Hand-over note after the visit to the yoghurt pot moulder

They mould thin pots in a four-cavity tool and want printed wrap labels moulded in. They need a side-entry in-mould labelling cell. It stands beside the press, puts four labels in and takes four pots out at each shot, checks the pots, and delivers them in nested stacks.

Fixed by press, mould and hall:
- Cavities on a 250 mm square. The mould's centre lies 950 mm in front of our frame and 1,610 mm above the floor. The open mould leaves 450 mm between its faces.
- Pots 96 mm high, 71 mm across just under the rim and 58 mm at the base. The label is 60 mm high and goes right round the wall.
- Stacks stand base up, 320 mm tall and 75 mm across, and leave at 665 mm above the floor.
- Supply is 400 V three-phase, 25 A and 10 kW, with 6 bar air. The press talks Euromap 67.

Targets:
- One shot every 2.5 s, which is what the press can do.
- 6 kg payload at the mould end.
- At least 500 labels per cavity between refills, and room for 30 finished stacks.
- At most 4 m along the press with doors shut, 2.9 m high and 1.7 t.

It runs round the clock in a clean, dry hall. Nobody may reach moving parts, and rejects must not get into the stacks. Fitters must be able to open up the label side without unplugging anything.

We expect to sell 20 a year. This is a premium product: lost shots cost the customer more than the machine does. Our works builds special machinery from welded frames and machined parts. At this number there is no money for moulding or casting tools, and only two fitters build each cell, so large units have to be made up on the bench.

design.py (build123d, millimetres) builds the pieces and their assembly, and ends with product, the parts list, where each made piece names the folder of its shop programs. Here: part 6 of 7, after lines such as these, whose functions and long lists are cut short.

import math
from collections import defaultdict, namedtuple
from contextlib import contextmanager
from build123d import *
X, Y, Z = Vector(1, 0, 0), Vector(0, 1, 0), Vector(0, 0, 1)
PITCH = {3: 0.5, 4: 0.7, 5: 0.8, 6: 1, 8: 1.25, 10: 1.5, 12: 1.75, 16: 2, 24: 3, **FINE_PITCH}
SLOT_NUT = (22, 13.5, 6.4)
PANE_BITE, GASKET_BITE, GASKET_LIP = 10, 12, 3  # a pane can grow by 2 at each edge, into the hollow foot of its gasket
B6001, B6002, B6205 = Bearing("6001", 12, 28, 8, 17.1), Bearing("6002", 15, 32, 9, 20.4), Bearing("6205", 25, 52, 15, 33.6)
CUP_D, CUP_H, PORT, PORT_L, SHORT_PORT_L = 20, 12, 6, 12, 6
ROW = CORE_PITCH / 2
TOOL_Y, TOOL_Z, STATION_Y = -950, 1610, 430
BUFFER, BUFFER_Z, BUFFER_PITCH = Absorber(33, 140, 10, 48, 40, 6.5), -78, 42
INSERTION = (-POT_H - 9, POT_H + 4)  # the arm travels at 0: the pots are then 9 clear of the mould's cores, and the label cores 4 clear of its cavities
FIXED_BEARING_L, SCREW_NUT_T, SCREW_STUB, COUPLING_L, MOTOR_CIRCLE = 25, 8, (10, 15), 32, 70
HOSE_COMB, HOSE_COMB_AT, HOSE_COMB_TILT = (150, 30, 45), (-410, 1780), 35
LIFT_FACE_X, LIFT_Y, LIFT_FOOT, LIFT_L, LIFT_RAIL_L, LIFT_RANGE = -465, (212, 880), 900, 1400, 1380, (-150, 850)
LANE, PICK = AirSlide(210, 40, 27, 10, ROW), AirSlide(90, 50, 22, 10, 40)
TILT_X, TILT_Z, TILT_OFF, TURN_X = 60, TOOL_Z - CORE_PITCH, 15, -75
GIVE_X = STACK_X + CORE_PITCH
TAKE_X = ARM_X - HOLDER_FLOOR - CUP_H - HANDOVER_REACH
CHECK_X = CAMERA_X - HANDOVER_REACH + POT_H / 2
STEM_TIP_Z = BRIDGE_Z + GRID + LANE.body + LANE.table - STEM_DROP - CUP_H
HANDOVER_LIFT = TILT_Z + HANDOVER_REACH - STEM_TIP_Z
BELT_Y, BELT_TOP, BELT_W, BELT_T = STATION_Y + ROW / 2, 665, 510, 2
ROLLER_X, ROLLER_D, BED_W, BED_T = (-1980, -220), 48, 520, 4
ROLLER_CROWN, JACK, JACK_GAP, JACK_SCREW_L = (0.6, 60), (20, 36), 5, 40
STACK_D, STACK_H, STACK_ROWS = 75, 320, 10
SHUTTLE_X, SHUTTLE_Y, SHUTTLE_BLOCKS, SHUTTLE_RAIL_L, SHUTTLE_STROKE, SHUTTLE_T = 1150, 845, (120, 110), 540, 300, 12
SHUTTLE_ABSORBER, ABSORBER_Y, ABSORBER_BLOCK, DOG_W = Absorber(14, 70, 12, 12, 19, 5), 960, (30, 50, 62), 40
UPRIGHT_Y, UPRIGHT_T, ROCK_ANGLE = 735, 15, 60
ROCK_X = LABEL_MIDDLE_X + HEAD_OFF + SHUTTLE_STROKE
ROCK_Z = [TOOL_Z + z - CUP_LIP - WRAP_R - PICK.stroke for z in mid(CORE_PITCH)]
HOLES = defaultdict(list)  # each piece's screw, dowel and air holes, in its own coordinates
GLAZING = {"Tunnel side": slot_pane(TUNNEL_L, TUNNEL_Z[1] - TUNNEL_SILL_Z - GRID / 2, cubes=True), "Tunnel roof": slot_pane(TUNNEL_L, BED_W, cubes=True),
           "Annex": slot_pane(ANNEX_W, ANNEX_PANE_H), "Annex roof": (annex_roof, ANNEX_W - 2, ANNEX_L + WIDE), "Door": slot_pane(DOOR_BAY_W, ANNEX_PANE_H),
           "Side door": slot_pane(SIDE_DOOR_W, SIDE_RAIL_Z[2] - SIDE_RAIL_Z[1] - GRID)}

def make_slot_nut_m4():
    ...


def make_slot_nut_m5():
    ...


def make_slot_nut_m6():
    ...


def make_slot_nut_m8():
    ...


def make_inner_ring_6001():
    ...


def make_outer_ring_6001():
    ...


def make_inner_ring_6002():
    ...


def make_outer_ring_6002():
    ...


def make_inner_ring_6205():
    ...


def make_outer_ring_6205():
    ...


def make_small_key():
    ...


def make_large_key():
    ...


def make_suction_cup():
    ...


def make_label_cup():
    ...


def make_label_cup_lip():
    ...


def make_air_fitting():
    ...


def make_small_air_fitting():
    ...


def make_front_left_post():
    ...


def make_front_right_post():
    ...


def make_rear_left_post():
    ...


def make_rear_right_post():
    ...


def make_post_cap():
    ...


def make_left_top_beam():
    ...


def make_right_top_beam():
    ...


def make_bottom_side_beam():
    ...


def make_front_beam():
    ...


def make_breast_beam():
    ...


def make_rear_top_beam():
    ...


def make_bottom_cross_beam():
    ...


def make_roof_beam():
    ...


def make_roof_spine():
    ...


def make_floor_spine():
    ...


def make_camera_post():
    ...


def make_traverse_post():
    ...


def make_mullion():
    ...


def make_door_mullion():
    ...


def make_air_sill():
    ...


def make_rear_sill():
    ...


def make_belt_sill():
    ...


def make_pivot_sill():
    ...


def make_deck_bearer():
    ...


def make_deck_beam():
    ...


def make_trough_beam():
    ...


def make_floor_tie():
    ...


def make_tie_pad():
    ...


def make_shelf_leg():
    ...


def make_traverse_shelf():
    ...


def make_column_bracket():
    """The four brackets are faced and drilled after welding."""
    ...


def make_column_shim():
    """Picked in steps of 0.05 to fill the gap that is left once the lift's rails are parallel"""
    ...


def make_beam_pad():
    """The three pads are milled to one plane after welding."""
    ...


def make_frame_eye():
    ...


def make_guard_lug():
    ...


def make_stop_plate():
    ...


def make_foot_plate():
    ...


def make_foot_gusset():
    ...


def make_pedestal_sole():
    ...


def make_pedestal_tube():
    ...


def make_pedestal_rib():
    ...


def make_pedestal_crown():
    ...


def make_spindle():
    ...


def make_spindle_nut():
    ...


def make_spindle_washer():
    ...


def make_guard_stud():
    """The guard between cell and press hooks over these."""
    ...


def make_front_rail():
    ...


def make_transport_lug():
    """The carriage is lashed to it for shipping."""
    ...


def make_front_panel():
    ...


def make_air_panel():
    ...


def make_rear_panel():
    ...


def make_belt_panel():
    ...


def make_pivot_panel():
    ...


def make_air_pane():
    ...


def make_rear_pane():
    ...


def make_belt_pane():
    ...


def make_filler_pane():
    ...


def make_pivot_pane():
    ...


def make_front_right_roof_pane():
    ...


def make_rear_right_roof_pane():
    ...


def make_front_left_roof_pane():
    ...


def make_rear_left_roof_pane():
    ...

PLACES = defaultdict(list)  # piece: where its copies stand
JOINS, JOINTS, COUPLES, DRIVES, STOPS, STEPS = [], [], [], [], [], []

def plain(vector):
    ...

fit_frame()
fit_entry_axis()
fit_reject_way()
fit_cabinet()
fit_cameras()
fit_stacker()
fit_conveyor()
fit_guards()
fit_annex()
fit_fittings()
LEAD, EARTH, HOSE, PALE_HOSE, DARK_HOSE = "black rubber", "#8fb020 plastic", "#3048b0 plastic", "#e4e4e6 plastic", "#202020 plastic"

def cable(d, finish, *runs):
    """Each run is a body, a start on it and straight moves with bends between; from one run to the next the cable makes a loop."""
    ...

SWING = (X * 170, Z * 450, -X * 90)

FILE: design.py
cable(5, LEAD, ("frame", (503, 900, 775), -X * 58, Z * 40, Y * 72, -Z * 70, X * 18))  # fieldbus
cable(10, LEAD, ("frame", (550, 725, 510), Y * 35, -X * 210, Z * 195, Y * 70, Z * 70, -Y * 100, X * 130, Y * 95, X * 33))  # Euromap 67
cable(4, LEAD, ("frame", (503, 800, 775), -X * 23, -Z * 30, -Y * 75, -X * 109, -Z * 330, Y * 710, Z * 31, Y * 17))  # cabinet fan
cable(5, EARTH, ("frame", (503, 1300, 470), -X * 18, -Z * 55, X * 50, -Y * 390, Z * 230, -Y * 50, X * 18))  # protective earth to the earth bar
cable(5, EARTH, ("frame", (553, 790, 645), -X * 53, Z * 40, -Y * 50, -Z * 45, -Y * 17))  # earth of the cabinet
cable(5, EARTH, ("frame", (553, 860, 675), -X * 18, Y * 85, Z * 205, Y * 430, -X * 115, Z * 110, Y * 125, -Z * 270, X * 180, Y * 90, X * 23))  # earth of the frame
cable(5, EARTH, ("frame", (553, 790, 675), -X * 28, Y * 150, Z * 255, -X * 165, Z * 80, X * 130, -Z * 40, Y * 220, X * 200, Z * 330, *SWING, Z * 240, -Y * 490, X * 130, -Z * 70, -Y * 23))  # earth of the annex

# Motors: power, encoder and brake in one cable
cable(12, LEAD, ("frame", (433, 1420, 855), -X * 53, Z * 165, Y * 150, X * 230, Z * 830, Y * 110, -X * 530, -Y * 290, Z * 110, Y * 45))  # rear entry motor
cable(12, LEAD, ("frame", (433, 1080, 855), -X * 53, Z * 165, Y * 190, X * 250, Z * 940, -X * 130, -Y * 1460, X * 160, -Y * 45))  # front entry motor
cable(11, LEAD, ("frame", (433, 1330, 855), -X * 43, Z * 165, -X * 200, Z * 80, -Y * 420, Z * 190, -X * 240, Y * 80, Z * 930, Y * 275, -X * 440, Z * 44))  # lift motor
cable(11, LEAD, ("frame", (433, 1250, 855), -X * 43, Z * 155, X * 80, -Y * 260, -X * 420, Z * 80, -Y * 105, -Z * 115, -X * 329))  # traverse motor
cable(9, LEAD, ("frame", (433, 1160, 855), -X * 43, Z * 145, -X * 90, -Z * 70, -Y * 470, X * 170, Z * 110, -Y * 220, Z * 92, Y * 170),  # insertion motor
      ("entry", (470, -50, 1755), -Y * 220, -X * 270, -Y * 190, -Z * 145, -X * 75, -Y * 30))
cable(8, LEAD, ("frame", (433, 1180, 855), -X * 43, Z * 150, -X * 240, -Y * 354, -X * 90, Z * 255, X * 90),  # tilt actuator
      ("traverse", (175, 826, 1360), -X * 62, -Y * 56, -Z * 80, -X * 53, Z * 28))
cable(6, LEAD, ("frame", (433, 1398, 855), -X * 33, Z * 175, -Y * 138, X * 240, Z * 1040, -Y * 230, -X * 340, Z * 70, -Y * 20))  # braking resistor of the rear entry drive
cable(6, LEAD, ("frame", (433, 1058, 855), -X * 33, Z * 175, Y * 192, X * 270, Z * 1000, -X * 50, Z * 50, -Y * 220, -X * 180, Z * 60, -Y * 20))  # braking resistor of the front entry drive
cable(8, LEAD, ("frame", (463, 980, 855), -X * 33, Z * 145, -X * 380, -Y * 70, -X * 100, Y * 70, -Z * 516, -Y * 60, -X * 195, -Y * 30.5))  # conveyor motor
cable(8, LEAD, ("frame", (513, 1425, 500), -X * 153, -Z * 80, -Y * 150, Z * 500, -Y * 245, Z * 80, -X * 70, -Z * 80, -Y * 340, X * 80, -Z * 310, -Y * 390, -X * 205, -Z * 35))  # vacuum pump

# Stop buttons, door locks, screen, tower, cameras and valves
cable(5, LEAD, ("frame", (503, 915, 855), -X * 53, Z * 175, -X * 170, Z * 80, Y * 735, -X * 150, Z * 152, Y * 37, -X * 21))  # rear stop
cable(5, LEAD, ("frame", (503, 905, 855), -X * 83, Z * 135, -X * 140, Z * 40, Y * 725, -X * 350, Z * 130, -X * 145, Y * 90),  # touch panel
      ("frame", (-215, 1722, 1160), Y * 86, Z * 64))
cable(5, LEAD, ("frame", (503, 895, 855), -X * 113, Z * 165, Y * 105, -X * 430, Z * 1190, Y * 630, -X * 540, -Y * 35, Z * 35))  # signal tower
cable(5, LEAD, ("frame", (503, 885, 855), -X * 53, Z * 175, Y * 125, -X * 160, Y * 627, -X * 44, -Z * 107))  # air dump valve
cable(5, LEAD, ("frame", (503, 875, 855), -X * 83, Z * 165, Y * 135, -X * 412, Z * 170, Y * 52, Z * 21))  # inner stop
cable(5, LEAD, ("frame", (503, 865, 855), -X * 113, Z * 175, -X * 190, Z * 170, Y * 35, Z * 100, -X * 490, Y * 40, -X * 260, -Y * 70, Z * 215, Y * 35, -X * 160))  # side stop
cable(5, LEAD, ("frame", (503, 855, 855), -X * 53, Z * 175, -X * 250, Z * 180, Y * 35, Z * 95, -X * 500, Y * 60, -X * 250, -Y * 45, Z * 60, -X * 160))  # button box
cable(5, LEAD, ("frame", (503, 845, 855), -X * 83, Z * 165, -X * 230, Z * 190, Y * 35, Z * 80, -X * 490, Y * 40, -Z * 350, -X * 340, Z * 120))  # side door lock
cable(5, LEAD, ("frame", (503, 835, 855), -X * 113, Z * 175, -X * 190, Y * 285, Z * 84, X * 37, Y * 20))  # deck valve terminal
cable(5, LEAD, ("frame", (503, 825, 855), -X * 53, Z * 145, X * 100, Y * 315, X * 140, Z * 300, *SWING, Z * 190, -Y * 400, X * 250, -Y * 86, X * 20))  # annex valve terminal
cable(5, LEAD, ("frame", (503, 815, 855), -X * 83, Z * 175, X * 40, Y * 335, -Z * 50, X * 230, Z * 320, *SWING, Z * 60, X * 130, Y * 50, -Z * 405, X * 440, -Y * 70, X * 40, Y * 25))  # annex door lock
cable(5, LEAD, ("frame", (503, 805, 855), -X * 113, Z * 160, Y * 325, X * 300, Z * 285, *SWING, Z * 145, -Y * 1010, X * 630, Z * 25),  # annex stop
      ("annex door", (1438, 230, 1920), -Z * 170, Y * 365, -X * 58, Y * 47.5, X * 105))
cable(5, LEAD, ("frame", (503, 795, 855), -X * 53, Z * 175, X * 40, Z * 60, Y * 465, X * 130, Z * 762, -X * 130, -Y * 390, X * 80, -Y * 35, -X * 24))  # arm clear switch
cable(5, LEAD, ("frame", (503, 890, 863), -X * 101, Z * 160, X * 78, Z * 62, Y * 360, X * 130, Z * 973, -Y * 950, X * 105, Z * 44, -Y * 42))  # annex switch
cable(5, LEAD, ("frame", (503, 785, 855), -X * 83, Z * 165, -X * 40, -Y * 685, -X * 300, Z * 443))  # lower front camera
cable(5, LEAD, ("frame", (503, 775, 855), -X * 113, Z * 155, -Y * 675, -X * 390, Z * 650, X * 80, Z * 53))  # upper front camera
cable(5, LEAD, ("frame", (503, 910, 863), -X * 101, Z * 122, -X * 322, Y * 90, Z * 478))  # lower rear camera
cable(5, LEAD, ("frame", (503, 900, 863), -X * 101, Z * 122, -X * 342, Y * 100, -X * 60, Z * 675, X * 80, Z * 53))  # upper rear camera
cable(5, LEAD, ("frame", (503, 765, 855), -X * 41, Z * 175, -Y * 275, Z * 102, Y * 150),  # charging generator
      ("entry", (462, -50, 1755), -Y * 200, -X * 70, -Z * 253, -Y * 280))

cable(10, HOSE, ("frame", (87, 1637, 880), -X * 37, -Y * 87, X * 120, Z * 234, -Y * 240, X * 37))  # air to the deck valves
cable(10, PALE_HOSE, ("frame", (165, 490, 585), Z * 35, -Y * 310, -Z * 220))  # pump to reservoir
cable(10, PALE_HOSE, ("frame", (285, 180, 400), Z * 575, Y * 1090, -X * 115, Z * 139, X * 37))  # vacuum to the deck valves
cable(8, HOSE, ("frame", (207, 1230, 1114), -X * 27, -Z * 124, -Y * 115, X * 510, Z * 310, *SWING, Z * 130, -Y * 461, X * 320, Z * 30))  # air to the annex valves
cable(8, PALE_HOSE, ("frame", (207, 1190, 1114), -X * 37, -Z * 124, -Y * 90, X * 520, Z * 310, *SWING, Z * 115, -Y * 370, X * 360, -Y * 76, Z * 45))  # vacuum to the annex valves
cable(20, DARK_HOSE, ("frame", (237, 1167.5, 1160), Z * 90, X * 183, -Y * 767.5, Vector(66, 0, -118), Y * 240),  # bundle to the carriage
      ("entry", (486, -50, 1755), -Y * 110, Vector(96, -90, -60), -Y * 100, Z.rotate(Axis.X, HOSE_COMB_TILT) * 89))
cable(16, PALE_HOSE, ("entry", (582, -471, 1737), -Y.rotate(Axis.X, HOSE_COMB_TILT) * 55, -Z * 270), ("insertion", (505, -625.5, 1435), Z * 35))  # bundle to the tool
cable(5, LEAD, ("entry", (392, -548, 1479.5), -Z * 59.5), ("insertion", (470, -625.5, 1420), Z * 50))  # high-voltage lead to the tool
cable(4, LEAD, ("insertion", (464, -633, 1500), -Y * 32, Z * 50, -Y * 190, -X * 47, -Y * 241, -Z * 40, Vector(48, 4.9, -5.8)))  # charge of one core
cable(4, LEAD, ("insertion", (480, -633, 1500), -Y * 37, Z * 55, -Y * 180, -X * 63, -Y * 204, Z * 155, Vector(48, -4.9, 5.8)))  # charge of one core
cable(4, LEAD, ("insertion", (496, -633, 1500), -Y * 37, -X * 46, Z * 50, -Y * 176, -X * 33, -Z * 40, Vector(48, 4.9, -5.8)))  # charge of one core
cable(4, LEAD, ("insertion", (512, -633, 1500), -Y * 57, -X * 67, Z * 170, -X * 28, -Y * 114, Z * 40, Vector(48, -4.9, 5.8)))  # charge of one core
cable(6, DARK_HOSE, ("insertion", (464, -633, 1516), -Y * 22, Z * 44, -Y * 190, -X * 54, -Y * 230, -X * 45, Z * 45, X * 59, -Z * 78))  # label vacuum of one core
cable(6, DARK_HOSE, ("insertion", (480, -633, 1516), -Y * 27, Z * 54, -Y * 185, -X * 56, Z * 100, -Y * 230, Z * 23))  # label vacuum of one core
cable(6, DARK_HOSE, ("insertion", (496, -633, 1516), -Y * 47, Z * 64, -Y * 100, -X * 116, -Z * 75, X * 44, Z * 45, -Y * 45, -Z * 23))  # label vacuum of one core
cable(6, DARK_HOSE, ("insertion", (512, -633, 1516), -Y * 97, -X * 88, Z * 49, -Y * 95, Z * 128))  # label vacuum of one core
cable(6, DARK_HOSE, ("insertion", (464, -633, 1484), -Y * 22, -Z * 64, -X * 104, -Y * 220, -X * 44, Z * 140, -Y * 200, -Z * 20))  # vacuum of one pot holder
cable(6, DARK_HOSE, ("insertion", (480, -633, 1484), -Y * 62, -X * 45, -Y * 75, Z * 176, -Y * 350, -X * 119, Y * 45, Z * 20))  # vacuum of one pot holder
cable(6, DARK_HOSE, ("insertion", (496, -633, 1484), -Y * 22, -Z * 74, -X * 180, Z * 150, -Y * 170, -Z * 20))  # vacuum of one pot holder
cable(6, DARK_HOSE, ("insertion", (512, -633, 1484), -Y * 32, -Z * 74, -X * 196, Y * 45, Z * 250, -Y * 205, Z * 20))  # vacuum of one pot holder
cable(6, DARK_HOSE, ("frame", (237, 1255.5, 1160), Z * 50, -X * 157, -Y * 420.5, Z * 50, X * 70),  # vacuum to the handover head
      ("traverse", (175, 835, 1360), -X * 57, Z * 48, -Y * 95),
      ("tilt", (60, 690, 1425), -Y * 40, Z * 40, -Y * 47, -Z * 76))
cable(6, PALE_HOSE, ("tilt", (50, 571, 1382), -X * 50, -Y * 66, X * 45, Z * 103, -Y * 200, X * 22))  # vacuum of one mandrel
cable(6, PALE_HOSE, ("tilt", (60, 571, 1389), Z * 391, X * 45, -Y * 266, -X * 60, -Z * 45, X * 22))  # vacuum of one mandrel
cable(6, PALE_HOSE, ("tilt", (50, 591, 1382), -X * 50, Y * 54, X * 45, Z * 103, -Y * 90, X * 22))  # vacuum of one mandrel
cable(6, PALE_HOSE, ("tilt", (60, 591, 1389), Z * 346, X * 45, Y * 44, -X * 60, -Y * 80, X * 22))  # vacuum of one mandrel
cable(8, DARK_HOSE, ("frame", (237, 1277.5, 1160), Z * 40, -X * 87, -Y * 167.5, -X * 220, -Y * 150, Z * 470, -X * 558, -Y * 145, -Z * 122),  # lane slide
      ("lift", (-466, 815, 1173), Z * 95, -Y * 95, X * 86, -Y * 370, -X * 30))
cable(8, DARK_HOSE, ("frame", (237, 1299.5, 1160), Z * 30, -X * 77, -Y * 189.5, -X * 240, -Y * 150, Z * 490, -X * 548, -Y * 155, -Z * 132),  # air and signal to the ejector
      ("lift", (-466, 805, 1173), Z * 90, -Y * 435, -Z * 118, X * 81, Z * 60, -Y * 28))
cable(6, PALE_HOSE, ("lift", (-385, 342, 1165), Y * 58), ("lane shift", (-305, 500, 1275), Z * 50, -Y * 70, -X * 220, -Z * 21))  # vacuum to the stacking head
cable(6, PALE_HOSE, ("lane shift", (-537, 420, 1297), -Y * 70, Z * 53, -X * 53, -Y * 45, -Z * 22))  # vacuum of one stem
cable(6, PALE_HOSE, ("lane shift", (-537, 440, 1297), Y * 70, Z * 53, -X * 53, Y * 45, -Z * 22))  # vacuum of one stem
cable(6, PALE_HOSE, ("lane shift", (-513, 420, 1297), -Y * 70, Z * 53, -Y * 45, X * 173, -Z * 22))  # vacuum of one stem
cable(6, PALE_HOSE, ("lane shift", (-513, 440, 1297), Y * 70, Z * 53, Y * 45, X * 173, -Z * 22))  # vacuum of one stem
cable(8, DARK_HOSE, ("frame", (1232.5, 700, 1940), Y * 30, -X * 62.5, -Z * 200, -Y * 60, -Z * 590, X * 170, Y * 175, -X * 95))  # shuttle cylinder
cable(4, DARK_HOSE, ("frame", (1210.5, 700, 1940), Y * 20, -Z * 40, -X * 50.5, -Z * 160, -Y * 40, -Z * 176.7, -X * 60, -Y * 350, X * 78.7, -Y * 15))  # magazine pusher
cable(4, DARK_HOSE, ("frame", (1188.5, 700, 1940), Y * 20, Z * 40, -X * 38.5, -Z * 240, -Y * 50, -Z * 176.7, -X * 40, -Y * 140, X * 68.7, Y * 15))  # magazine pusher
cable(4, DARK_HOSE, ("frame", (1166.5, 700, 1940), Y * 40, -Z * 126.7, -X * 66.5, -Y * 410, X * 78.7, -Y * 15))  # magazine pusher
cable(4, DARK_HOSE, ("frame", (1144.5, 700, 1940), Y * 20, -Z * 126.7, -Y * 190, X * 34.2, Y * 15))  # magazine pusher
cable(12, DARK_HOSE, ("frame", (1095, 700, 1940), Y * 135, -X * 80), ("label transfer", (ROCK_X, 835, ROCK_Z[0] + 330), -Z * 330, -Y * 71))  # bundle to the lower row
cable(6, DARK_HOSE, ("label transfer", (961, 757, 1311), -X * 21, Y * 43, -Z * 76, -Y * 88, X * 90, Z * 86, -X * 24))  # rotary actuator
cable(8, DARK_HOSE, ("label transfer", (961, 757, ROCK_Z[0] + 14), -X * 60, -Y * 60),  # bundle to the rocking bar
      ("lower rock", (960, 650, ROCK_Z[0] + 42), X * 33, -Y * 75, -Z * 32))
cable(5, DARK_HOSE, ("lower rock", (993, 592, 1331), Z * 19, -X * 48, -Z * 54, -Y * 137))  # pick slide
cable(4, DARK_HOSE, ("lower rock", (993, 550, 1328), -Y * 16, Z * 33), ("lower pick", (905, 480, 1371), -Z * 56, X * 30, Y * 75, -X * 34, Z * 16))  # wrapping gripper
cable(4, DARK_HOSE, ("lower rock", (993, 550, 1323), -Y * 22, Z * 38), ("lower pick", (905, 472, 1371), -Z * 61, Y * 83, -X * 40, Z * 60))  # label cup
cable(4, DARK_HOSE, ("lower rock", (993, 550, 1318), -Y * 28, Z * 43),  # wrapping gripper
      ("lower pick", (905, 464, 1371), -Z * 56, -Y * 69, X * 30, -Y * 90, -X * 34, Z * 16))
cable(4, DARK_HOSE, ("lower rock", (993, 550, 1313), -Y * 34, Z * 48), ("lower pick", (905, 456, 1371), -Z * 16, -Y * 116, -X * 40, -Y * 35, Z * 15))  # label cup
cable(12, DARK_HOSE, ("frame", (1073, 700, 1940), Y * 110, -X * 80), ("label transfer", (ROCK_X, 810, ROCK_Z[1] + 80), -Z * 80, -Y * 46))  # bundle to the upper row
cable(6, DARK_HOSE, ("label transfer", (961, 757, 1561), -X * 21, Y * 43, Z * 86, -Y * 88, X * 90, -Z * 76, -X * 24))  # rotary actuator
cable(8, DARK_HOSE, ("label transfer", (961, 757, ROCK_Z[1] + 14), -X * 60, -Y * 60),  # bundle to the rocking bar
      ("upper rock", (960, 650, ROCK_Z[1] + 42), X * 33, -Y * 75, -Z * 32))
cable(5, DARK_HOSE, ("upper rock", (993, 592, 1581), Z * 19, -X * 48, -Z * 54, -Y * 137))  # pick slide
cable(4, DARK_HOSE, ("upper rock", (993, 550, 1578), -Y * 16, Z * 33), ("upper pick", (905, 480, 1621), -Z * 56, X * 30, Y * 75, -X * 34, Z * 16))  # wrapping gripper
cable(4, DARK_HOSE, ("upper rock", (993, 550, 1573), -Y * 22, Z * 38), ("upper pick", (905, 472, 1621), -Z * 61, Y * 83, -X * 40, Z * 60))  # label cup
cable(4, DARK_HOSE, ("upper rock", (993, 550, 1568), -Y * 28, Z * 43),  # wrapping gripper
      ("upper pick", (905, 464, 1621), -Z * 56, -Y * 69, X * 30, -Y * 90, -X * 34, Z * 16))
cable(4, DARK_HOSE, ("upper rock", (993, 550, 1563), -Y * 34, Z * 48), ("upper pick", (905, 456, 1621), -Z * 16, -Y * 116, -X * 40, -Y * 35, Z * 15))  # label cup


# -------- Product ---------------------------------------------------------------------------------------------

STEEL, SHEET, C45, STAINLESS = "mild steel S235", "steel DC01", "steel C45", "stainless steel 304"
ALU, STRONG_ALU, EXTRUDED, ALU_SHEET = "aluminium 6061-T6", "aluminium 7075-T6", "aluminium 6063-T6", "aluminium 5052-H32"
POM, PC, NYLON = "acetal (POM)", "PC", "PA12"
WHITE, BLACK, PALE_BLUE, BLUE_GREY = "#f1f1f1 paint", "#1b1b1b paint", "#dfe8f2 paint", "#aab8cc paint"
SILVER, BLACK_ANODISED, ZINC, BLACKENED, BRIGHT, GROUND = "aluminium", "#1b1b1b anodised aluminium", "zinc steel", "blackened steel", "bright steel", "ground steel"
WHITE_PLASTIC, BLACK_PLASTIC, GREY_PLASTIC, BLUE, CLEAR = "white plastic", "black plastic", "#c4c7ca plastic", "#1414c8 plastic", "clear"
ENTRY_GEARBOX = "planetary gearbox 130, 4:1, hollow output 24 with keyway, input clamp hub 24, 140 N m"
ENTRY_MOTOR = "servo motor 142, 400 V 3.1 kW 6.5 A, 10 N m, 3000 rpm, multi-turn absolute encoder, spring brake 24 V 15 N m, fan"
STACKER_GEARBOX = "planetary gearbox 80, 5:1, hollow output 14 with keyway, input clamp hub 19, 50 N m"
STACKER_MOTOR = "servo motor 90, 400 V 1 kW 2.3 A, 2.4 N m, 4000 rpm, multi-turn absolute encoder, spring brake 24 V"
INSERTION_MOTOR = "servo motor 60, 400 V 0.66 kW 1.6 A, 1.27 N m, 5000 rpm, multi-turn absolute encoder"
BALL_SCREW = "ball screw and nut 16 x 16, thread 266 long, 7.1 kN"
FIXED_BEARING = "fixed bearing unit for a 12 journal: preloaded pair of angular contact bearings 7001 with lock nut M12 x 1, 6.6 kN axial"
ENTRY_GUIDE = "profile rail and carriage 25, standard, 1740 long, 26.5 kN"
INSERTION_GUIDE = "profile rail and carriage 15, standard, 345 long, 11.4 kN"
LIFT_GUIDE = "profile rail and carriage 20, standard, 1380 long, 17.8 kN"
TRAVERSE_GUIDE = "profile rail and carriage 20, standard, 676 long, 17.8 kN"
SHUTTLE_GUIDE = "profile rail and carriage 25, standard, 540 long, 26.5 kN"
ROTARY = "pneumatic rotary actuator 22 with crossed roller table bearing for 20 N m, shock absorbers and end switches, 3.3 N m at 6 bar"
TILT_ACTUATOR = "servo actuator 80, 400 V 0.2 kW 0.6 A, strain wave gear 50:1, 16 N m, crossed roller bearing for 64 N m, multi-turn absolute encoder, spring brake 24 V"
LABEL_CUP = "vacuum suction cup 20 mm, flat, silicone on a brass fitting, M6 x 6 male, 11 N"
LANE_SLIDE = "pneumatic slide cylinder, guided, 2 x 16 bore, stroke 125, end switches, 240 N at 6 bar"
PICK_SLIDE = "pneumatic slide cylinder, guided, 2 x 16 bore, stroke 40 with screw stops to set it by 5, end switches, 240 N at 6 bar"
RODLESS = "rodless air cylinder 20 x 300, cushioned, end switches, 188 N at 6 bar"
GRIPPER = "pneumatic radial gripper actuator 16, 2 x 90 deg, 0.5 N m at 6 bar"
PUSHER = "flanged air cylinder, bore 16, stroke 70, end switch, run at 0.5 bar, 10 N"
WORM_MOTOR = "worm gear motor 400 V 0.12 kW, 30:1, 47 rpm, 15 N m, hollow shaft 14 with keyway"
SETTING_KEY = "T-handle socket key 700 long with two holding clips"
HINGE = "guard door hinge 75 x 60, polyamide, steel pin"
STOP_STATION = "emergency stop button in a yellow box, two NC contacts, 24 V"
TOWER = "signal tower 80, LED 24 V 6 W, green, red, blue and clear"
AIR_UNIT = "air preparation unit G1/2: lockable valve, filter regulator, 24 V dump valve"
ENCLOSURE = "steel enclosure 780 x 560 x 300 with gland opening"
BLUE_GREY_ANODISED = "#aab8cc anodised aluminium"
TOUCH_PANEL = "touch panel 12 inch, 24 V 20 W"


def both(joint_name, value):
    return {f"{row} {joint_name}": value for row in ("lower", "upper")}


def jaws(angle):
    return {each["name"]: angle for each in JOINTS if " jaw " in each["name"]}


# One cycle: take the pots, leave the mould, fetch labels, hand the pots over, go back in and stack them.
# The head stops at the cameras, and tilts only above the chute, where its sweep clears the raised stems; then it runs in level beneath them.
SHOW = [({"insertion": INSERTION[0], **both("rock", -ROCK_ANGLE)}, 0.3), ({"insertion": 0, **both("pick", PICK.stroke)}, 0.2), (both("pick", 0), 0.15),
        ({"entry": STATION_Y - TOOL_Y, "lift": LIFT_RANGE[1], **both("rock", 0)}, 0.7), ({"insertion": INSERTION[1], "label transfer": SHUTTLE_STROKE}, 0.5),
        (both("pick", PICK.stroke), 0.15), (jaws(90), 0.15), (jaws(0), 0.15), (both("pick", 0), 0.15),
        ({"insertion": 0, "label transfer": 0, "traverse": TAKE_X - TILT_X}, 0.5), ({"traverse": CHECK_X - TILT_X}, 0.25),
        ({"traverse": TURN_X - TILT_X}, 0.15), ({"tilt": 90, "entry": 0}, 0.6),
        ({"traverse": GIVE_X - TILT_X, "insertion": INSERTION[1]}, 0.25), ({"lift": HANDOVER_LIFT, "insertion": 0}, 0.25), ({"lift": LIFT_RANGE[1]}, 0.25),
        ({"traverse": 0}, 0.25), ({"tilt": 0}, 0.4), ({"lift": BELT_TOP + STACK_H - STEM_TIP_Z, "lane shift": LANE.stroke}, 0.5), ({"lift": 200}, 0.2),
        ({"lane shift": 0, "conveyor": round(360 * ROW / math.pi / (ROLLER_D + BELT_T))}, 1)]


def made(material, finish):
    return {"material": material, "finish": finish}


def thread(male, d, start, end, pitch=None):
    return {"male": male, "d": d, "pitch": pitch or PITCH[d], "from": plain(start), "to": plain(end)}


def bought(name, material, finish, grams, stud=None, **more):
    """stud: diameter and length of a male thread below z = 0."""
    threads = [thread(True, stud[0], (0, 0, 0), (0, 0, -stud[1]))] if stud else []
    return {"bought": name, "material": material, "finish": finish, "grams": grams, "threads": threads, **more}


def slot_nut_entry(d):
    return bought(f"T-slot nut for profile, slot 8, M{d}, steel", "mild steel", ZINC, 13, threads=[thread(False, d, (0, 0, 1.2), (0, 0, -SLOT_NUT[2]))])


def gasket_entry(name):
    _, w, h = GLAZING[name]
    length = round(2 * (w + h) + 8 * GASKET_BITE)
    return bought(f"glazing channel for 6 mm panes in slot 8, EPDM, {length} long", "rubber EPDM", "black rubber", round(0.04 * length))


def absorber_entry(name, s, grams):
    return bought(name, "steel", BLACKENED, grams, threads=[thread(True, s.d, (0, 0, s.nose), (0, 0, s.nose - s.length))])


def absorber_nut_entry(name, s, grams):
    return bought(name, "steel", BLACKENED, grams, threads=[thread(False, s.d, (0, 0, s.nut_t), (0, 0, 0))])


def entry_of(piece, entry):
    """A made piece gets its folder, and every piece the list of its tapped holes."""
    tapped = [thread(False, h.tap, h.at, Vector(h.at) + Vector(h.way) * h.tap_depth) for h in HOLES[piece] if h.tap]
    folder = {} if "bought" in entry else {"folder": piece.lower().replace(" ", "_")}
    return {key: value for key, value in {**folder, **entry, "threads": entry.get("threads", []) + tapped}.items() if value}


def copies(piece, shape):
    return [place * shape for place in PLACES[piece]]


PIECES = {
    "Slot nut M4": slot_nut_entry(4),
    "Slot nut M5": slot_nut_entry(5),
    "Slot nut M6": slot_nut_entry(6),
    "Slot nut M8": slot_nut_entry(8),
    "Inner ring 6001": {"bought": "BEARING 6001"},
    "Outer ring 6001": {"bought": "BEARING 6001"},
    "Inner ring 6002": {"bought": "BEARING 6002"},
    "Outer ring 6002": {"bought": "BEARING 6002"},
    "Inner ring 6205": {"bought": "BEARING 6205"},
    "Outer ring 6205": {"bought": "BEARING 6205"},
    "Small key": bought("parallel key DIN6885 A 5 x 5 x 20, steel C45", "steel C45", BRIGHT, 4),
    "Large key": bought("parallel key DIN6885 A 8 x 7 x 40, steel C45", "steel C45", BRIGHT, 17),
    "Suction cup": bought("vacuum suction cup 20 mm, flat, silicone on a brass fitting, M6 x 12 male, 11 N", "brass", "#d8dde0 plastic", 7, stud=(PORT, PORT_L)),
    "Label cup": bought(LABEL_CUP, "brass", "nickel", 5, stud=(PORT, SHORT_PORT_L)),
    "Label cup lip": bought(LABEL_CUP, "silicone", "#d8dde0 plastic", 1),
    "Air fitting": bought("round push-in connector with inside hexagon, M6 x 12, for 6 mm hose", "brass", "nickel", 8, stud=(PORT, PORT_L)),
    "Small air fitting": bought("round push-in connector with inside hexagon, M6 x 6, for 4 mm hose", "brass", "nickel", 5, stud=(PORT, SHORT_PORT_L)),
    "Front left post": made(STEEL, WHITE),
    "Front right post": made(STEEL, WHITE),
    "Rear left post": made(STEEL, WHITE),
    "Rear right post": made(STEEL, WHITE),
    "Post cap": made(STEEL, WHITE),
    "Left top beam": made(STEEL, WHITE),
    "Right top beam": made(STEEL, WHITE),
    "Bottom side beam": made(STEEL, WHITE),
    "Front beam": made(STEEL, WHITE),
    "Breast beam": made(STEEL, WHITE),
    "Rear top beam": made(STEEL, WHITE),
    "Bottom cross beam": made(STEEL, WHITE),
    "Roof beam": made(STEEL, WHITE),
    "Roof spine": made(STEEL, WHITE),
    "Floor spine": made(STEEL, WHITE),
    "Camera post": made(STEEL, WHITE),
    "Traverse post": made(STEEL, WHITE),
    "Mullion": made(STEEL, WHITE),
    "Door mullion": made(STEEL, WHITE),
    "Air sill": made(STEEL, WHITE),
    "Rear sill": made(STEEL, WHITE),
    "Belt sill": made(STEEL, WHITE),
    "Pivot sill": made(STEEL, WHITE),
    "Deck bearer": made(STEEL, WHITE),
    "Deck beam": made(STEEL, WHITE),
    "Trough beam": made(STEEL, WHITE),
    "Floor tie": made(STEEL, WHITE),
    "Tie pad": made(STEEL, WHITE),
    "Shelf leg": made(STEEL, WHITE),
    "Traverse shelf": made(STEEL, WHITE),
    "Column bracket": made(STEEL, WHITE),
    "Column shim": made(STAINLESS, "stainless steel"),
    "Beam pad": made(STEEL, WHITE),
    "Frame eye": made(STEEL, WHITE),
    "Guard lug": made(STEEL, WHITE),
    "Stop plate": made(STEEL, WHITE),
    "Foot plate": made(STEEL, WHITE),
    "Foot gusset": made(STEEL, WHITE),
    "Pedestal sole": made(STEEL, WHITE),
    "Pedestal tube": made(STEEL, WHITE),
    "Pedestal rib": made(STEEL, WHITE),
    "Pedestal crown": made(STEEL, WHITE),
    "Spindle": {"bought": "ROD M24x190"},
    "Spindle nut": {"bought": "ISO4032 M24"},
    "Spindle washer": {"bought": "ISO7089 M24"},
    "Guard stud": made(ALU, SILVER),
    "Front rail": made(EXTRUDED, SILVER),
    "Transport lug": made(STEEL, ZINC),
    "Front panel": made(SHEET, WHITE),
    "Air panel": made(SHEET, WHITE),
    "Rear panel": made(SHEET, WHITE),
    "Belt panel": made(SHEET, WHITE),
    "Pivot panel": made(SHEET, WHITE),
    "Air pane": made(PC, CLEAR),
    "Rear pane": made(PC, CLEAR),
    "Belt pane": made(PC, CLEAR),
    "Filler pane": made(PC, CLEAR),
    "Pivot pane": made(PC, CLEAR),
    "Front right roof pane": made(PC, CLEAR),
    "Rear right roof pane": made(PC, CLEAR),
    "Front left roof pane": made(PC, CLEAR),
    "Rear left roof pane": made(PC, CLEAR),
    "Main beam": made(EXTRUDED, SILVER),
    "Head flange": made(ALU, SILVER),
    "Drive cheek": made(ALU, SILVER),
    "Blind cheek": made(ALU, SILVER),
    "Head lid": made(ALU, SILVER),
    "Head cover": made(ALU, SILVER),
    "Entry shaft": made(C45, BLACKENED),
    "Entry pulley": bought("timing pulley HTD 8M, 40 teeth, 50 mm belt, taper clamp bush, bore 30, keyway", "aluminium", "aluminium", 1250),
    "Entry belt": bought("timing belt round-tooth 8 mm, 50 wide, steel cords, open, 4120 long", "rubber", "black rubber", 1300),
    "Entry gearbox": bought(ENTRY_GEARBOX, "steel", PALE_BLUE, 6200),
    "Entry gearbox output": bought(ENTRY_GEARBOX, "steel", BRIGHT, 1300),
    "Entry gearbox input": bought(ENTRY_GEARBOX, "steel", BRIGHT, 500),
    "Entry motor": bought(ENTRY_MOTOR, "steel", BLACK, 14500),
    "Entry rotor": bought(ENTRY_MOTOR, "steel", BRIGHT, 4000),
    "End buffer": absorber_entry("hydraulic safety shock absorber M33 x 1.5, stroke 48, 620 J", BUFFER, 540),
    "Buffer ring": absorber_nut_entry("locking ring nut M33 x 1.5", BUFFER, 20),
    "Entry rail": bought(ENTRY_GUIDE, "bearing steel", GROUND, 5590),
    "Entry block": bought(ENTRY_GUIDE, "bearing steel", GROUND, 510),
    "Entry belt clamp": bought("toothed clamp plate for timing belt HTD 8M, 50 wide, 80 long", "aluminium", "aluminium", 190),
    "Clamp post": made(ALU, SILVER),
    "Tension post": made(ALU, SILVER),
    "Post washer": made(STEEL, ZINC),
    "Carriage plate": made(ALU, SILVER),
    "Carriage rib": made(ALU, SILVER),
    "Switch flag": made(STEEL, ZINC),
    "Carriage face": made(ALU, SILVER),
    "Carriage web": made(ALU, SILVER),
    "Hose comb": bought("multiple connector for a hose bundle, 8 x 6 mm, long", "PA6", BLUE, 190),
    "Comb cheek": made(ALU_SHEET, SILVER),
    "Tool connector": bought("multiple connector for a hose bundle, 8 x 6 mm and 4 high-voltage contacts, angled", "PA6", BLUE, 80),
    "Insertion rail": bought(INSERTION_GUIDE, "bearing steel", GROUND, 500),
    "Insertion block": bought(INSERTION_GUIDE, "bearing steel", GROUND, 180),
    "Tool slide": made(ALU, SILVER),
    "Screw bearing block": made(ALU, SILVER),
    "Fixed bearing housing": bought(FIXED_BEARING, "steel", BLACKENED, 520),
    "Fixed bearing rings": bought(FIXED_BEARING, "bearing steel", BRIGHT, 55, threads=[thread(False, B6001.bore, (0, 0, 0), (0, 0, -SCREW_NUT_T), 1)]),
    "Nut bracket": made(ALU, SILVER),
    "Ball screw": bought(BALL_SCREW, "bearing steel", BRIGHT, 450, threads=[thread(True, B6001.bore, (0, 0, 2 - FIXED_BEARING_L), (0, 0, -FIXED_BEARING_L - SCREW_NUT_T - 1), 1)]),
    "Ball nut": bought(BALL_SCREW, "bearing steel", "grey steel", 228),
    "Screw coupling": bought("bellows coupling 32 x 32 with clamp hubs, bores 14 and 10, 5 N m", "aluminium", "aluminium", 70),
    "Insertion motor": bought(INSERTION_MOTOR, "steel", BLACK, 950),
    "Insertion rotor": bought(INSERTION_MOTOR, "steel", BRIGHT, 300),
    "Tool arm": made(STRONG_ALU, BLACK_ANODISED),
    "Tool dowel": {"bought": "ISO2338 8x20"},
    "Diamond pin": bought("diamond dowel pin, hardened and ground, shank 8 p6 x 12, relieved head 7.92 x 8", "steel", GROUND, 7),
    "Core spigot": made(ALU, SILVER),
    "Screw sleeve": bought("knurled compression limiter for M5, 7 x 35, steel", "steel", ZINC, 4),
    "Label core": made(POM, WHITE_PLASTIC),
    "Core seal": {"bought": "ORING 12x2"},
    "Charging electrode": bought("charging electrode for label cores: open ring 61 of stainless spring wire 1.5, with a tang", "stainless steel", BRIGHT, 3, flexible=True),
    "Pot holder": made(POM, WHITE_PLASTIC),
    "Lift column": made(EXTRUDED, SILVER),
    "Traverse beam": made(EXTRUDED, SILVER),
    "Lift rail": bought(LIFT_GUIDE, "bearing steel", GROUND, 3050),
    "Lift block": bought(LIFT_GUIDE, "bearing steel", GROUND, 300),
    "Traverse rail": bought(TRAVERSE_GUIDE, "bearing steel", GROUND, 1400),
    "Traverse block": bought(TRAVERSE_GUIDE, "bearing steel", GROUND, 300),
    "Lift belt": bought("timing belt round-tooth 5 mm, 25 wide, steel cords, open, 3135 long", "rubber", "black rubber", 320),
    "Traverse belt": bought("timing belt round-tooth 5 mm, 25 wide, steel cords, open, 1695 long", "rubber", "black rubber", 170),
    "Pulley housing": made(ALU, SILVER),
    "Bearing cap": made(ALU, SILVER),
    "Tapped cap": made(ALU, SILVER),
    "Stacker pulley": bought("timing pulley HTD 5M, 32 teeth, 25 mm belt, bore 17 H7, keyway 5 P9", "aluminium", "aluminium", 140),
    "Pulley spacer": made(C45, BLACKENED),
    "Idler shaft": made(C45, BLACKENED),
    "Drive shaft": made(C45, BLACKENED),
    "Through shaft": made(C45, BLACKENED),
    "Line shaft": bought("line shaft 30 x 578 with two flexible bellows couplings and keyed clamp hubs, bore 14, 40 N m", "aluminium", "aluminium", 620),
    "Axis carriage": made(ALU, SILVER),
    "Tension block": made(ALU, SILVER),
    "Lock nut": {"bought": "ISO4032 M5"},
    "Axis buffer": bought("elastomer end buffer 10 x 10, M4 stud", "steel", "black rubber", 3, stud=(4, 8)),
    "Stacker belt clamp": bought("toothed clamp plate for timing belt HTD 5M, 25 wide, 60 long", "aluminium", "aluminium", 60),
    "Stacker gearbox": bought(STACKER_GEARBOX, "steel", PALE_BLUE, 1900),
    "Stacker gearbox output": bought(STACKER_GEARBOX, "steel", BRIGHT, 420),
    "Stacker gearbox input": bought(STACKER_GEARBOX, "steel", BRIGHT, 280),
    "Stacker motor": bought(STACKER_MOTOR, "steel", BLACK, 3600),
    "Stacker rotor": bought(STACKER_MOTOR, "steel", BRIGHT, 1100),
    "Lift bridge": made(EXTRUDED, SILVER),
    "Lane slide body": bought(LANE_SLIDE, "aluminium", "aluminium", 800),
    "Lane slide table": bought(LANE_SLIDE, "aluminium", "aluminium", 450),
    "Stacking plate": made(ALU, SILVER),
    "Suction stem": made(ALU, SILVER),
    "Stem clamp": bought("flanged shaft support 16 with slit clamp hub, holes 40 apart", "aluminium", "aluminium", 27),
    "Vacuum ejector": bought("multi-stage vacuum ejector with 24 V valve, silencer and vacuum switch", "PA6", BLACK_PLASTIC, 650),
    "Rotary actuator": bought(ROTARY, "aluminium", "aluminium", 1150),
    "Rotary table": bought(ROTARY, "steel", BRIGHT, 450),
    "Tilt actuator": bought(TILT_ACTUATOR, "aluminium", BLACK, 1600),
    "Tilt table": bought(TILT_ACTUATOR, "steel", BRIGHT, 600),
    "Bar dowel": {"bought": "ISO2338 4x30"},
    "Bar flange": made(ALU, SILVER),
    "Tilt bar": made(ALU, SILVER),
    "Handover plate": made(ALU, SILVER),
    "Mandrel": made(POM, WHITE_PLASTIC),
    "Conveyor side": made(EXTRUDED, SILVER),
    "Conveyor rung": made(EXTRUDED, SILVER),
    "Conveyor leg": made(EXTRUDED, SILVER),
    "Conveyor tie": made(EXTRUDED, SILVER),
    "Slider bed": made(ALU_SHEET, SILVER),
    "Leg plate": made(ALU_SHEET, SILVER),
    "Conveyor foot": bought("adjustable machine foot, M8 stud, polyamide base 44, 200 kg", "PA6", BLACK_PLASTIC, 55, stud=(8, 20)),
    "Left roller holder": made(ALU, SILVER),
    "Right roller holder": made(ALU, SILVER),
    "Gearmotor holder": made(ALU, SILVER),
    "Jack block": made(ALU, SILVER),
    "Jack screw": {"bought": f"ISO4017 M5x{JACK_SCREW_L}"},
    "Idler roller": made(STRONG_ALU, SILVER),
    "Drive roller": made(STRONG_ALU, SILVER),
    "Conveyor belt": bought("conveyor belt, polyurethane on fabric, food grade, 510 x 3680, spliced endless in place", "rubber", "#0b7a4e plastic", 4000),
    "Conveyor gearmotor": bought(WORM_MOTOR, "aluminium", "grey paint", 4600),
    "Worm wheel": bought(WORM_MOTOR, "bronze", "brass", 500),
    "Angle bracket": made(EXTRUDED, SILVER),
    "Tunnel post": made(EXTRUDED, SILVER),
    "Tunnel rail": made(EXTRUDED, SILVER),
    "Tunnel lintel": made(EXTRUDED, SILVER),
    "Corner cube": bought("three-way cube connector for profile 40, slot 8", "aluminium", "aluminium", 110),
    "Tunnel side pane": made(PC, CLEAR),
    "Tunnel side gasket": gasket_entry("Tunnel side"),
    "Tunnel roof pane": made(PC, CLEAR),
    "Tunnel roof gasket": gasket_entry("Tunnel roof"),
    "Pot stack": bought("stack of nested yoghurt pots", "PP", WHITE_PLASTIC, 170, prop=True),
    "Annex latch post": made(EXTRUDED, SILVER),
    "Annex hinge post": made(EXTRUDED, SILVER),
    "Annex lock post": made(EXTRUDED, SILVER),
    "Annex column post": made(EXTRUDED, SILVER),
    "Annex rail": made(EXTRUDED, SILVER),
    "Annex side rail": made(EXTRUDED, SILVER),
    "Annex tie": made(EXTRUDED, SILVER),
    "Deck runner": made(EXTRUDED, SILVER),
    "Corner plate": made(STEEL, ZINC),
    "Annex gusset": bought("gusset bracket 160 x 160 for profile 40, slot 8, die-cast, six M8", "aluminium", "aluminium", 500),
    "Annex eye": made(STEEL, ZINC),
    "Annex front panel": made(ALU_SHEET, WHITE),
    "Annex rear panel": made(ALU_SHEET, WHITE),
    "Annex floor": made(ALU_SHEET, WHITE),
    "Key rod": bought(SETTING_KEY, "steel", ZINC, 650),
    "Key grip": bought(SETTING_KEY, "PA6", BLACK_PLASTIC, 60),
    "Annex pane": made(PC, CLEAR),
    "Annex gasket": gasket_entry("Annex"),
    "Annex roof pane": made(PC, CLEAR),
    "Annex roof gasket": gasket_entry("Annex roof"),
    "Panel block": bought("panel block for profile, slot 8, die-cast, tapped M5", "zinc", "grey paint", 45),
    "Door hinge stile": made(EXTRUDED, SILVER),
    "Door handle stile": made(EXTRUDED, SILVER),
    "Door rail": made(EXTRUDED, SILVER),
    "Door lock rail": made(EXTRUDED, SILVER),
    "Lower muntin": made(EXTRUDED, SILVER),
    "Upper muntin": made(EXTRUDED, SILVER),
    "Door panel": made(ALU_SHEET, WHITE),
    "Door pane": made(PC, CLEAR),
    "Door gasket": gasket_entry("Door"),
    "Side door stile": made(EXTRUDED, SILVER),
    "Side door rail": made(EXTRUDED, SILVER),
    "Side door panel": made(ALU_SHEET, WHITE),
    "Side door pane": made(PC, CLEAR),
    "Side door gasket": gasket_entry("Side door"),
    "Hinge frame leaf": bought(HINGE, "PA6", BLACK_PLASTIC, 45),
    "Hinge door leaf": bought(HINGE, "PA6", BLACK_PLASTIC, 30),
    "Bow handle": bought("bow handle, polyamide, holes 160 apart", "PA6", BLACK_PLASTIC, 110),
    "Stile cap": bought("end cap for profile 40 x 40, with a ribbed peg", "PA6", "#c9ccd0 plastic", 5),
    "Wide stile cap": bought("end cap for profile 40 x 80, with ribbed pegs", "PA6", "#c9ccd0 plastic", 10),
    "Door lock": bought("safety door switch with holding magnet, 24 V 0.5 A, two channels, 500 N, and a permanent rest magnet, 30 N", "PA6", "#d8c818 plastic", 320),
    "Lock target": bought("coded anchor plate for safety door switch", "steel", BLACK, 190),
    "Annex switch": bought("coded safety switch, contactless, 24 V, two channels, assured range 8 mm", "PA6", "#d8c818 plastic", 40),
    "Switch key": bought("coded transponder for a contactless safety switch", "PA6", GREY_PLASTIC, 20),
    "Pivot column": made(STAINLESS, "stainless steel"),
    "Pivot bush": bought("wrapped plain bush 50 x 55 x 20, steel with PTFE", "steel", BRIGHT, 60),
    "Pivot washer": bought("thrust washer 32 x 54 x 1.5, steel with PTFE", "steel", BRIGHT, 16),
    "Pivot foot": made(STEEL, WHITE),
    "Pivot plate": made(ALU, WHITE),
    "Clamp saddle": made(ALU, SILVER),
    "Clamp cap": made(ALU, SILVER),
    "Label deck": made(ALU, SILVER),
    "Shuttle rail": bought(SHUTTLE_GUIDE, "bearing steel", GROUND, 1730),
    "Shuttle block": bought(SHUTTLE_GUIDE, "bearing steel", GROUND, 510),
    "Shuttle cylinder": bought(RODLESS, "aluminium", "aluminium", 900),
    "Shuttle piston": bought(RODLESS, "aluminium", "aluminium", 170),
    "Shuttle base": made(ALU, SILVER),
    "Absorber block": made(ALU, SILVER),
    "Shuttle absorber": absorber_entry("hydraulic shock absorber M14 x 1.5 with a fixed stop, stroke 12, 20 J, 34 kJ an hour", SHUTTLE_ABSORBER, 60),
    "Absorber nut": absorber_nut_entry("lock nut M14 x 1.5, thin", SHUTTLE_ABSORBER, 6),
    "Shuttle upright": made(ALU, SILVER),
    "Rock bar": made(ALU, SILVER),
    "Pick slide body": bought(PICK_SLIDE, "aluminium", "aluminium", 300),
    "Pick slide table": bought(PICK_SLIDE, "aluminium", "aluminium", 190),
    "Head bar": made(ALU, SILVER),
    "Wrap gripper": bought(GRIPPER, "aluminium", "aluminium", 190),
    "Gripper finger": bought(GRIPPER, "steel", BRIGHT, 20),
    "Wrap jaw": made(NYLON, WHITE_PLASTIC),
    "Left wrap jaw": made(NYLON, WHITE_PLASTIC),
    "Cup bracket": made(ALU, SILVER),
    "Magazine cheek": made(ALU, BLUE_GREY),
    "Magazine beam": made(EXTRUDED, SILVER),
    "Magazine mouth": made(STAINLESS, "stainless steel"),
    "Magazine back": made(STAINLESS, "stainless steel"),
    "Magazine rod": made(ALU, SILVER),
    "Label pusher": made(ALU_SHEET, SILVER),
    "Pusher cylinder": bought(PUSHER, "aluminium", "aluminium", 95),
    "Pusher rod": bought(PUSHER, "stainless steel", "chrome", 25, stud=(6, 8)),
    "Label stack": bought("stack of 650 in-mould labels, cut as arcs, 210 x 60", "PP", "#c9a3ad plastic", 300, prop=True),
    "Stop box": bought(STOP_STATION, "ABS", GREY_PLASTIC, 70),
    "Stop box lid": bought(STOP_STATION, "ABS", "yellow plastic", 45),
    "Stop button": bought(STOP_STATION, "PA6", "red plastic", 25),
    "Button box": bought("slim push button box, 4 lit buttons, 24 V", "PA6", BLACK_PLASTIC, 210),
    "Tower bracket": made(STEEL, ZINC),
    "Tower base": bought(TOWER, "PC", BLACK_PLASTIC, 260),
    "Clear lamp": bought(TOWER, "PC", CLEAR, 70),
    "Blue lamp": bought(TOWER, "PC", "#2a2ad0 plastic", 70),
    "Red lamp": bought(TOWER, "PC", "#b01010 plastic", 70),
    "Green lamp": bought(TOWER, "PC", "#1e7a22 plastic", 70),
    "Tower cap": bought(TOWER, "PC", BLACK_PLASTIC, 30),
    "Touch panel": bought(TOUCH_PANEL, "aluminium", BLACK, 2300),
    "Touch glass": bought(TOUCH_PANEL, "glass", "#4f7f7c plastic", 200),
    "Screen arm": made(ALU, SILVER),
    "Name plate": made(ALU_SHEET, BLUE_GREY_ANODISED),
    "Cable trough": made(STAINLESS, "stainless steel"),
    "Deck cover": made(ALU_SHEET, WHITE),
    "Tie bracket": made(STEEL, ZINC),
    "Entry chain end": bought("end link with strain relief for an energy chain 40 x 40", "PA6", BLACK_PLASTIC, 45),
    "Lift chain end": bought("end link with strain relief for an energy chain 24 x 24", "PA6", BLACK_PLASTIC, 20),
    "Traverse chain end": bought("end link with strain relief for an energy chain 20 x 20", "PA6", BLACK_PLASTIC, 10),
    "Chain plate": made(STEEL, ZINC),
    "Chain arm": made(ALU, SILVER),
    "Reject chute": made(STAINLESS, "stainless steel"),
    "Chute leg": made(ALU, SILVER),
    "Hopper wall": made(STAINLESS, "stainless steel"),
    "Hopper slope": made(STAINLESS, "stainless steel"),
    "Hopper back": made(STAINLESS, "stainless steel"),
    "Reject box": bought("Euro container 600 x 400 x 220", "PP", GREY_PLASTIC, 1800),
    "Cable basket": bought("wire mesh cable tray 210 x 180, 680 long, with a fixing plate", "mild steel", ZINC, 1500),
    "Air bracket": made(STEEL, ZINC),
    "Air unit": bought(AIR_UNIT, "aluminium", GREY_PLASTIC, 1700),
    "Air unit knob": bought(AIR_UNIT, "PA6", BLUE, 40),
    "Valve terminal": bought("valve terminal, 16 solenoid valves 5/2 and 3/2, zones for 6 bar, low pressure and vacuum, vacuum switches, fieldbus, 24 V 10 W", "aluminium", GREY_PLASTIC, 1300),
    "Air manifold": bought("push-in distributor block, 60 long", "PA6", GREY_PLASTIC, 30),
    "Vacuum pump": bought("dry vane vacuum pump 400 V 0.37 kW, 10 m3/h, with filter", "cast iron", "grey paint", 16000),
    "Vacuum reservoir": bought("vacuum reservoir 5 l with dust filter, water trap and non-return valve", "aluminium", "aluminium", 1900),
    "Arm clear switch": bought("inductive safety switch 40 x 40 on its bracket, 24 V, two channels, senses 15 mm", "PA6", BLACK_PLASTIC, 220),
    "Earth lug": bought("ring terminal M6 for 6 mm2, with a toothed washer that bites through the coat", "copper", "nickel", 3),
    "Charging generator": bought("in-mould label charging generator 24 V 20 W, up to 18 kV, 4 outputs, each behind a resistor of 72 megohm", "aluminium", PALE_BLUE, 420),
    "Camera": bought("inspection camera with varifocal lens and ring light, 24 V 8 W, Ethernet", "aluminium", BLACK, 320),
    "Camera bracket": made(EXTRUDED, SILVER),
    "Cabinet": bought(ENCLOSURE, "mild steel", "#d9dad8 paint", 19000),
    "Cable entry plate": bought("cable entry plate 750 x 145 with rubber membranes that seal and grip each lead", "PA6", GREY_PLASTIC, 600),
    "Cabinet fan": bought("filter fan 120, 24 V 6 W, 100 m3/h", "ABS", GREY_PLASTIC, 350),
    "Supply socket": bought("heavy-duty panel connector, 5 pins with leading earth, 400 V 32 A", "aluminium", "grey paint", 240),
    "Press socket": bought("heavy-duty panel connector, 50 poles, Euromap 67", "aluminium", "grey paint", 260),
    "Cabinet lid": bought("screw lid for steel enclosure 780 x 560, with filter vents", "mild steel", "#d9dad8 paint", 6500),
    "Backplate": made(ALU_SHEET, SILVER),
    "Servo drive": bought("servo drive 400 V, 8 A, 24 A peak, mains fuses 10 A, safe torque off, brake output and braking chopper", "aluminium", "dark grey paint", 2700),
    "Twin servo drive": bought("servo drive 400 V for two axes, each 3 A, 9 A peak, mains fuses 6 A, safe torque off, brake outputs", "aluminium", "dark grey paint", 2700),
    "Conveyor inverter": bought("frequency inverter 400 V 0.37 kW, safe torque off", "ABS", GREY_PLASTIC, 900),
    "Controller": bought("motion controller with fieldbus, I/O and Euromap 67 interface, 24 V 30 W", "ABS", GREY_PLASTIC, 900),
    "Mains filter": bought("three-phase mains filter 400 V 25 A", "aluminium", "aluminium", 1000),
    "Main isolator": bought("enclosed main switch with circuit breaker, 3 poles, 400 V 25 A", "PA6", GREY_PLASTIC, 600),
    "Braking resistor": bought("braking resistor in a sheet housing, 47 ohm, 1 kW, with thermal switch", "mild steel", ZINC, 3800),
    "Long cable bush": bought("cable grommet sleeve 12 x 60, bore 7", "rubber", "black rubber", 6),
    "Short cable bush": bought("cable grommet sleeve 12 x 40, bore 7", "rubber", "black rubber", 4),
    "Contactor": bought("safety contactor 400 V 25 A, coil 24 V", "PA6", GREY_PLASTIC, 480),
    "Pump breaker": bought("motor protection circuit breaker, 3 poles, 400 V, 1 to 1.6 A", "PA6", GREY_PLASTIC, 300),
    "Branch breaker": bought("miniature circuit breaker, 3 poles, 400 V, C 6 A", "PA6", GREY_PLASTIC, 350),
    "Earth bar": bought("protective earth terminal bar, 12 ways, 10 mm2", "brass", "nickel", 250),

    "Safety relay": bought("safety relay 24 V, two channels, delayed outputs", "PA6", "yellow plastic", 350),
    "Power supply": bought("power supply 400 V to 24 V 20 A", "aluminium", "aluminium", 900),
    "Board spacer": bought("hexagon spacer M3 x 10, male and female, brass", "brass", "nickel", 2, stud=(3, 5)),
    "Fuse board": made("FR4", "green"),
    "Button screw M4x10": {"bought": "ISO7380 M4x10"},
    "Button screw M4x12": {"bought": "ISO7380 M4x12"},
    "Button screw M5x8": {"bought": "ISO7380 M5x8"},
    "Button screw M5x12": {"bought": "ISO7380 M5x12"},
    "Button screw M6x12": {"bought": "ISO7380 M6x12"},
    "Button screw M6x14": {"bought": "ISO7380 M6x14"},
    "Button screw M6x16": {"bought": "ISO7380 M6x16"},
    "Button screw M6x22": {"bought": "ISO7380 M6x22"},
    "Button screw M8x10": {"bought": "ISO7380 M8x10"},
    "Button screw M8x18": {"bought": "ISO7380 M8x18"},
    "Button screw M8x20": {"bought": "ISO7380 M8x20"},
    "Button screw M8x22": {"bought": "ISO7380 M8x22"},
    "Button screw M8x50": {"bought": "ISO7380 M8x50"},
    "Button screw M8x55": {"bought": "ISO7380 M8x55"},
    "Cap screw M3x6": {"bought": "ISO4762 M3x6"},
    "Cap screw M3x10": {"bought": "ISO4762 M3x10"},
    "Cap screw M4x8": {"bought": "ISO4762 M4x8"},
    "Cap screw M4x10": {"bought": "ISO4762 M4x10"},
    "Cap screw M4x12": {"bought": "ISO4762 M4x12"},
    "Cap screw M4x14": {"bought": "ISO4762 M4x14"},
    "Cap screw M4x16": {"bought": "ISO4762 M4x16"},
    "Cap screw M4x20": {"bought": "ISO4762 M4x20"},
    "Cap screw M4x25": {"bought": "ISO4762 M4x25"},
    "Cap screw M4x35": {"bought": "ISO4762 M4x35"},
    "Cap screw M4x40": {"bought": "ISO4762 M4x40"},
    "Cap screw M5x14": {"bought": "ISO4762 M5x14"},
    "Cap screw M5x16": {"bought": "ISO4762 M5x16"},
    "Cap screw M5x18": {"bought": "ISO4762 M5x18"},
    "Cap screw M5x30": {"bought": "ISO4762 M5x30"},
    "Cap screw M5x45": {"bought": "ISO4762 M5x45"},
    "Cap screw M5x50": {"bought": "ISO4762 M5x50"},
    "Cap screw M5x90": {"bought": "ISO4762 M5x90"},
    "Cap screw M6x12": {"bought": "ISO4762 M6x12"},
    "Cap screw M6x16": {"bought": "ISO4762 M6x16"},
    "Cap screw M6x18": {"bought": "ISO4762 M6x18"},
    "Cap screw M6x20": {"bought": "ISO4762 M6x20"},
    "Cap screw M6x22": {"bought": "ISO4762 M6x22"},
    "Cap screw M6x25": {"bought": "ISO4762 M6x25"},
    "Cap screw M6x35": {"bought": "ISO4762 M6x35"},
    "Cap screw M6x40": {"bought": "ISO4762 M6x40"},
    "Cap screw M6x50": {"bought": "ISO4762 M6x50"},
    "Cap screw M6x75": {"bought": "ISO4762 M6x75"},
    "Cap screw M6x85": {"bought": "ISO4762 M6x85"},
    "Cap screw M6x90": {"bought": "ISO4762 M6x90"},
    "Cap screw M6x110": {"bought": "ISO4762 M6x110"},
    "Cap screw M8x25": {"bought": "ISO4762 M8x25"},
    "Cap screw M8x40": {"bought": "ISO4762 M8x40"},
    "Cap screw M8x45": {"bought": "ISO4762 M8x45"},
    "Cap screw M8x80": {"bought": "ISO4762 M8x80"},
    "Cap screw M8x90": {"bought": "ISO4762 M8x90"},
    "Cap screw M10x30": {"bought": "ISO4762 M10x30"},
    "Cap screw M10x35": {"bought": "ISO4762 M10x35"},
    "Cap screw M10x40": {"bought": "ISO4762 M10x40"},
    "Sunk screw M4x10": {"bought": "ISO10642 M4x10"},
    "Sunk screw M4x14": {"bought": "ISO10642 M4x14"},
}

if __name__ == "__main__":
    assembly = Compound(children=[
        *copies("Slot nut M4", make_slot_nut_m4()),  # Slot nut M4
        *copies("Slot nut M5", make_slot_nut_m5()),  # Slot nut M5
        *copies("Slot nut M6", make_slot_nut_m6()),  # Slot nut M6
        *copies("Slot nut M8", make_slot_nut_m8()),  # Slot nut M8
        *copies("Inner ring 6001", make_inner_ring_6001()),  # Inner ring 6001
        *copies("Outer ring 6001", make_outer_ring_6001()),  # Outer ring 6001
        *copies("Inner ring 6002", make_inner_ring_6002()),  # Inner ring 6002
        *copies("Outer ring 6002", make_outer_ring_6002()),  # Outer ring 6002
        *copies("Inner ring 6205", make_inner_ring_6205()),  # Inner ring 6205
        *copies("Outer ring 6205", make_outer_ring_6205()),  # Outer ring 6205
        *copies("Small key", make_small_key()),  # Small key
        *copies("Large key", make_large_key()),  # Large key
        *copies("Suction cup", make_suction_cup()),  # Suction cup
        *copies("Label cup", make_label_cup()),  # Label cup
        *copies("Label cup lip", make_label_cup_lip()),  # Label cup lip
        *copies("Air fitting", make_air_fitting()),  # Air fitting
        *copies("Small air fitting", make_small_air_fitting()),  # Small air fitting
        *copies("Front left post", make_front_left_post()),  # Front left post
        *copies("Front right post", make_front_right_post()),  # Front right post
        *copies("Rear left post", make_rear_left_post()),  # Rear left post
        *copies("Rear right post", make_rear_right_post()),  # Rear right post
        *copies("Post cap", make_post_cap()),  # Post cap
        *copies("Left top beam", make_left_top_beam()),  # Left top beam
        *copies("Right top beam", make_right_top_beam()),  # Right top beam
        *copies("Bottom side beam", make_bottom_side_beam()),  # Bottom side beam
        *copies("Front beam", make_front_beam()),  # Front beam
        *copies("Breast beam", make_breast_beam()),  # Breast beam
        *copies("Rear top beam", make_rear_top_beam()),  # Rear top beam
        *copies("Bottom cross beam", make_bottom_cross_beam()),  # Bottom cross beam
        *copies("Roof beam", make_roof_beam()),  # Roof beam
        *copies("Roof spine", make_roof_spine()),  # Roof spine
        *copies("Floor spine", make_floor_spine()),  # Floor spine
        *copies("Camera post", make_camera_post()),  # Camera post
        *copies("Traverse post", make_traverse_post()),  # Traverse post
        *copies("Mullion", make_mullion()),  # Mullion
        *copies("Door mullion", make_door_mullion()),  # Door mullion
        *copies("Air sill", make_air_sill()),  # Air sill
        *copies("Rear sill", make_rear_sill()),  # Rear sill
        *copies("Belt sill", make_belt_sill()),  # Belt sill
        *copies("Pivot sill", make_pivot_sill()),  # Pivot sill
        *copies("Deck bearer", make_deck_bearer()),  # Deck bearer
        *copies("Deck beam", make_deck_beam()),  # Deck beam
        *copies("Trough beam", make_trough_beam()),  # Trough beam
        *copies("Floor tie", make_floor_tie()),  # Floor tie
        *copies("Tie pad", make_tie_pad()),  # Tie pad
        *copies("Shelf leg", make_shelf_leg()),  # Shelf leg
        *copies("Traverse shelf", make_traverse_shelf()),  # Traverse shelf
        *copies("Column bracket", make_column_bracket()),  # Column bracket
        *copies("Column shim", make_column_shim()),  # Column shim
        *copies("Beam pad", make_beam_pad()),  # Beam pad
        *copies("Frame eye", make_frame_eye()),  # Frame eye
        *copies("Guard lug", make_guard_lug()),  # Guard lug
        *copies("Stop plate", make_stop_plate()),  # Stop plate
        *copies("Foot plate", make_foot_plate()),  # Foot plate
        *copies("Foot gusset", make_foot_gusset()),  # Foot gusset
        *copies("Pedestal sole", make_pedestal_sole()),  # Pedestal sole
        *copies("Pedestal tube", make_pedestal_tube()),  # Pedestal tube
        *copies("Pedestal rib", make_pedestal_rib()),  # Pedestal rib
        *copies("Pedestal crown", make_pedestal_crown()),  # Pedestal crown
        *copies("Spindle", make_spindle()),  # Spindle
        *copies("Spindle nut", make_spindle_nut()),  # Spindle nut
        *copies("Spindle washer", make_spindle_washer()),  # Spindle washer
        *copies("Guard stud", make_guard_stud()),  # Guard stud
        *copies("Front rail", make_front_rail()),  # Front rail
        *copies("Transport lug", make_transport_lug()),  # Transport lug
        *copies("Front panel", make_front_panel()),  # Front panel
        *copies("Air panel", make_air_panel()),  # Air panel
        *copies("Rear panel", make_rear_panel()),  # Rear panel
        *copies("Belt panel", make_belt_panel()),  # Belt panel
        *copies("Pivot panel", make_pivot_panel()),  # Pivot panel
        *copies("Air pane", make_air_pane()),  # Air pane
        *copies("Rear pane", make_rear_pane()),  # Rear pane
        *copies("Belt pane", make_belt_pane()),  # Belt pane
        *copies("Filler pane", make_filler_pane()),  # Filler pane
        *copies("Pivot pane", make_pivot_pane()),  # Pivot pane
        *copies("Front right roof pane", make_front_right_roof_pane()),  # Front right roof pane
        *copies("Rear right roof pane", make_rear_right_roof_pane()),  # Rear right roof pane
        *copies("Front left roof pane", make_front_left_roof_pane()),  # Front left roof pane
        *copies("Rear left roof pane", make_rear_left_roof_pane()),  # Rear left roof pane
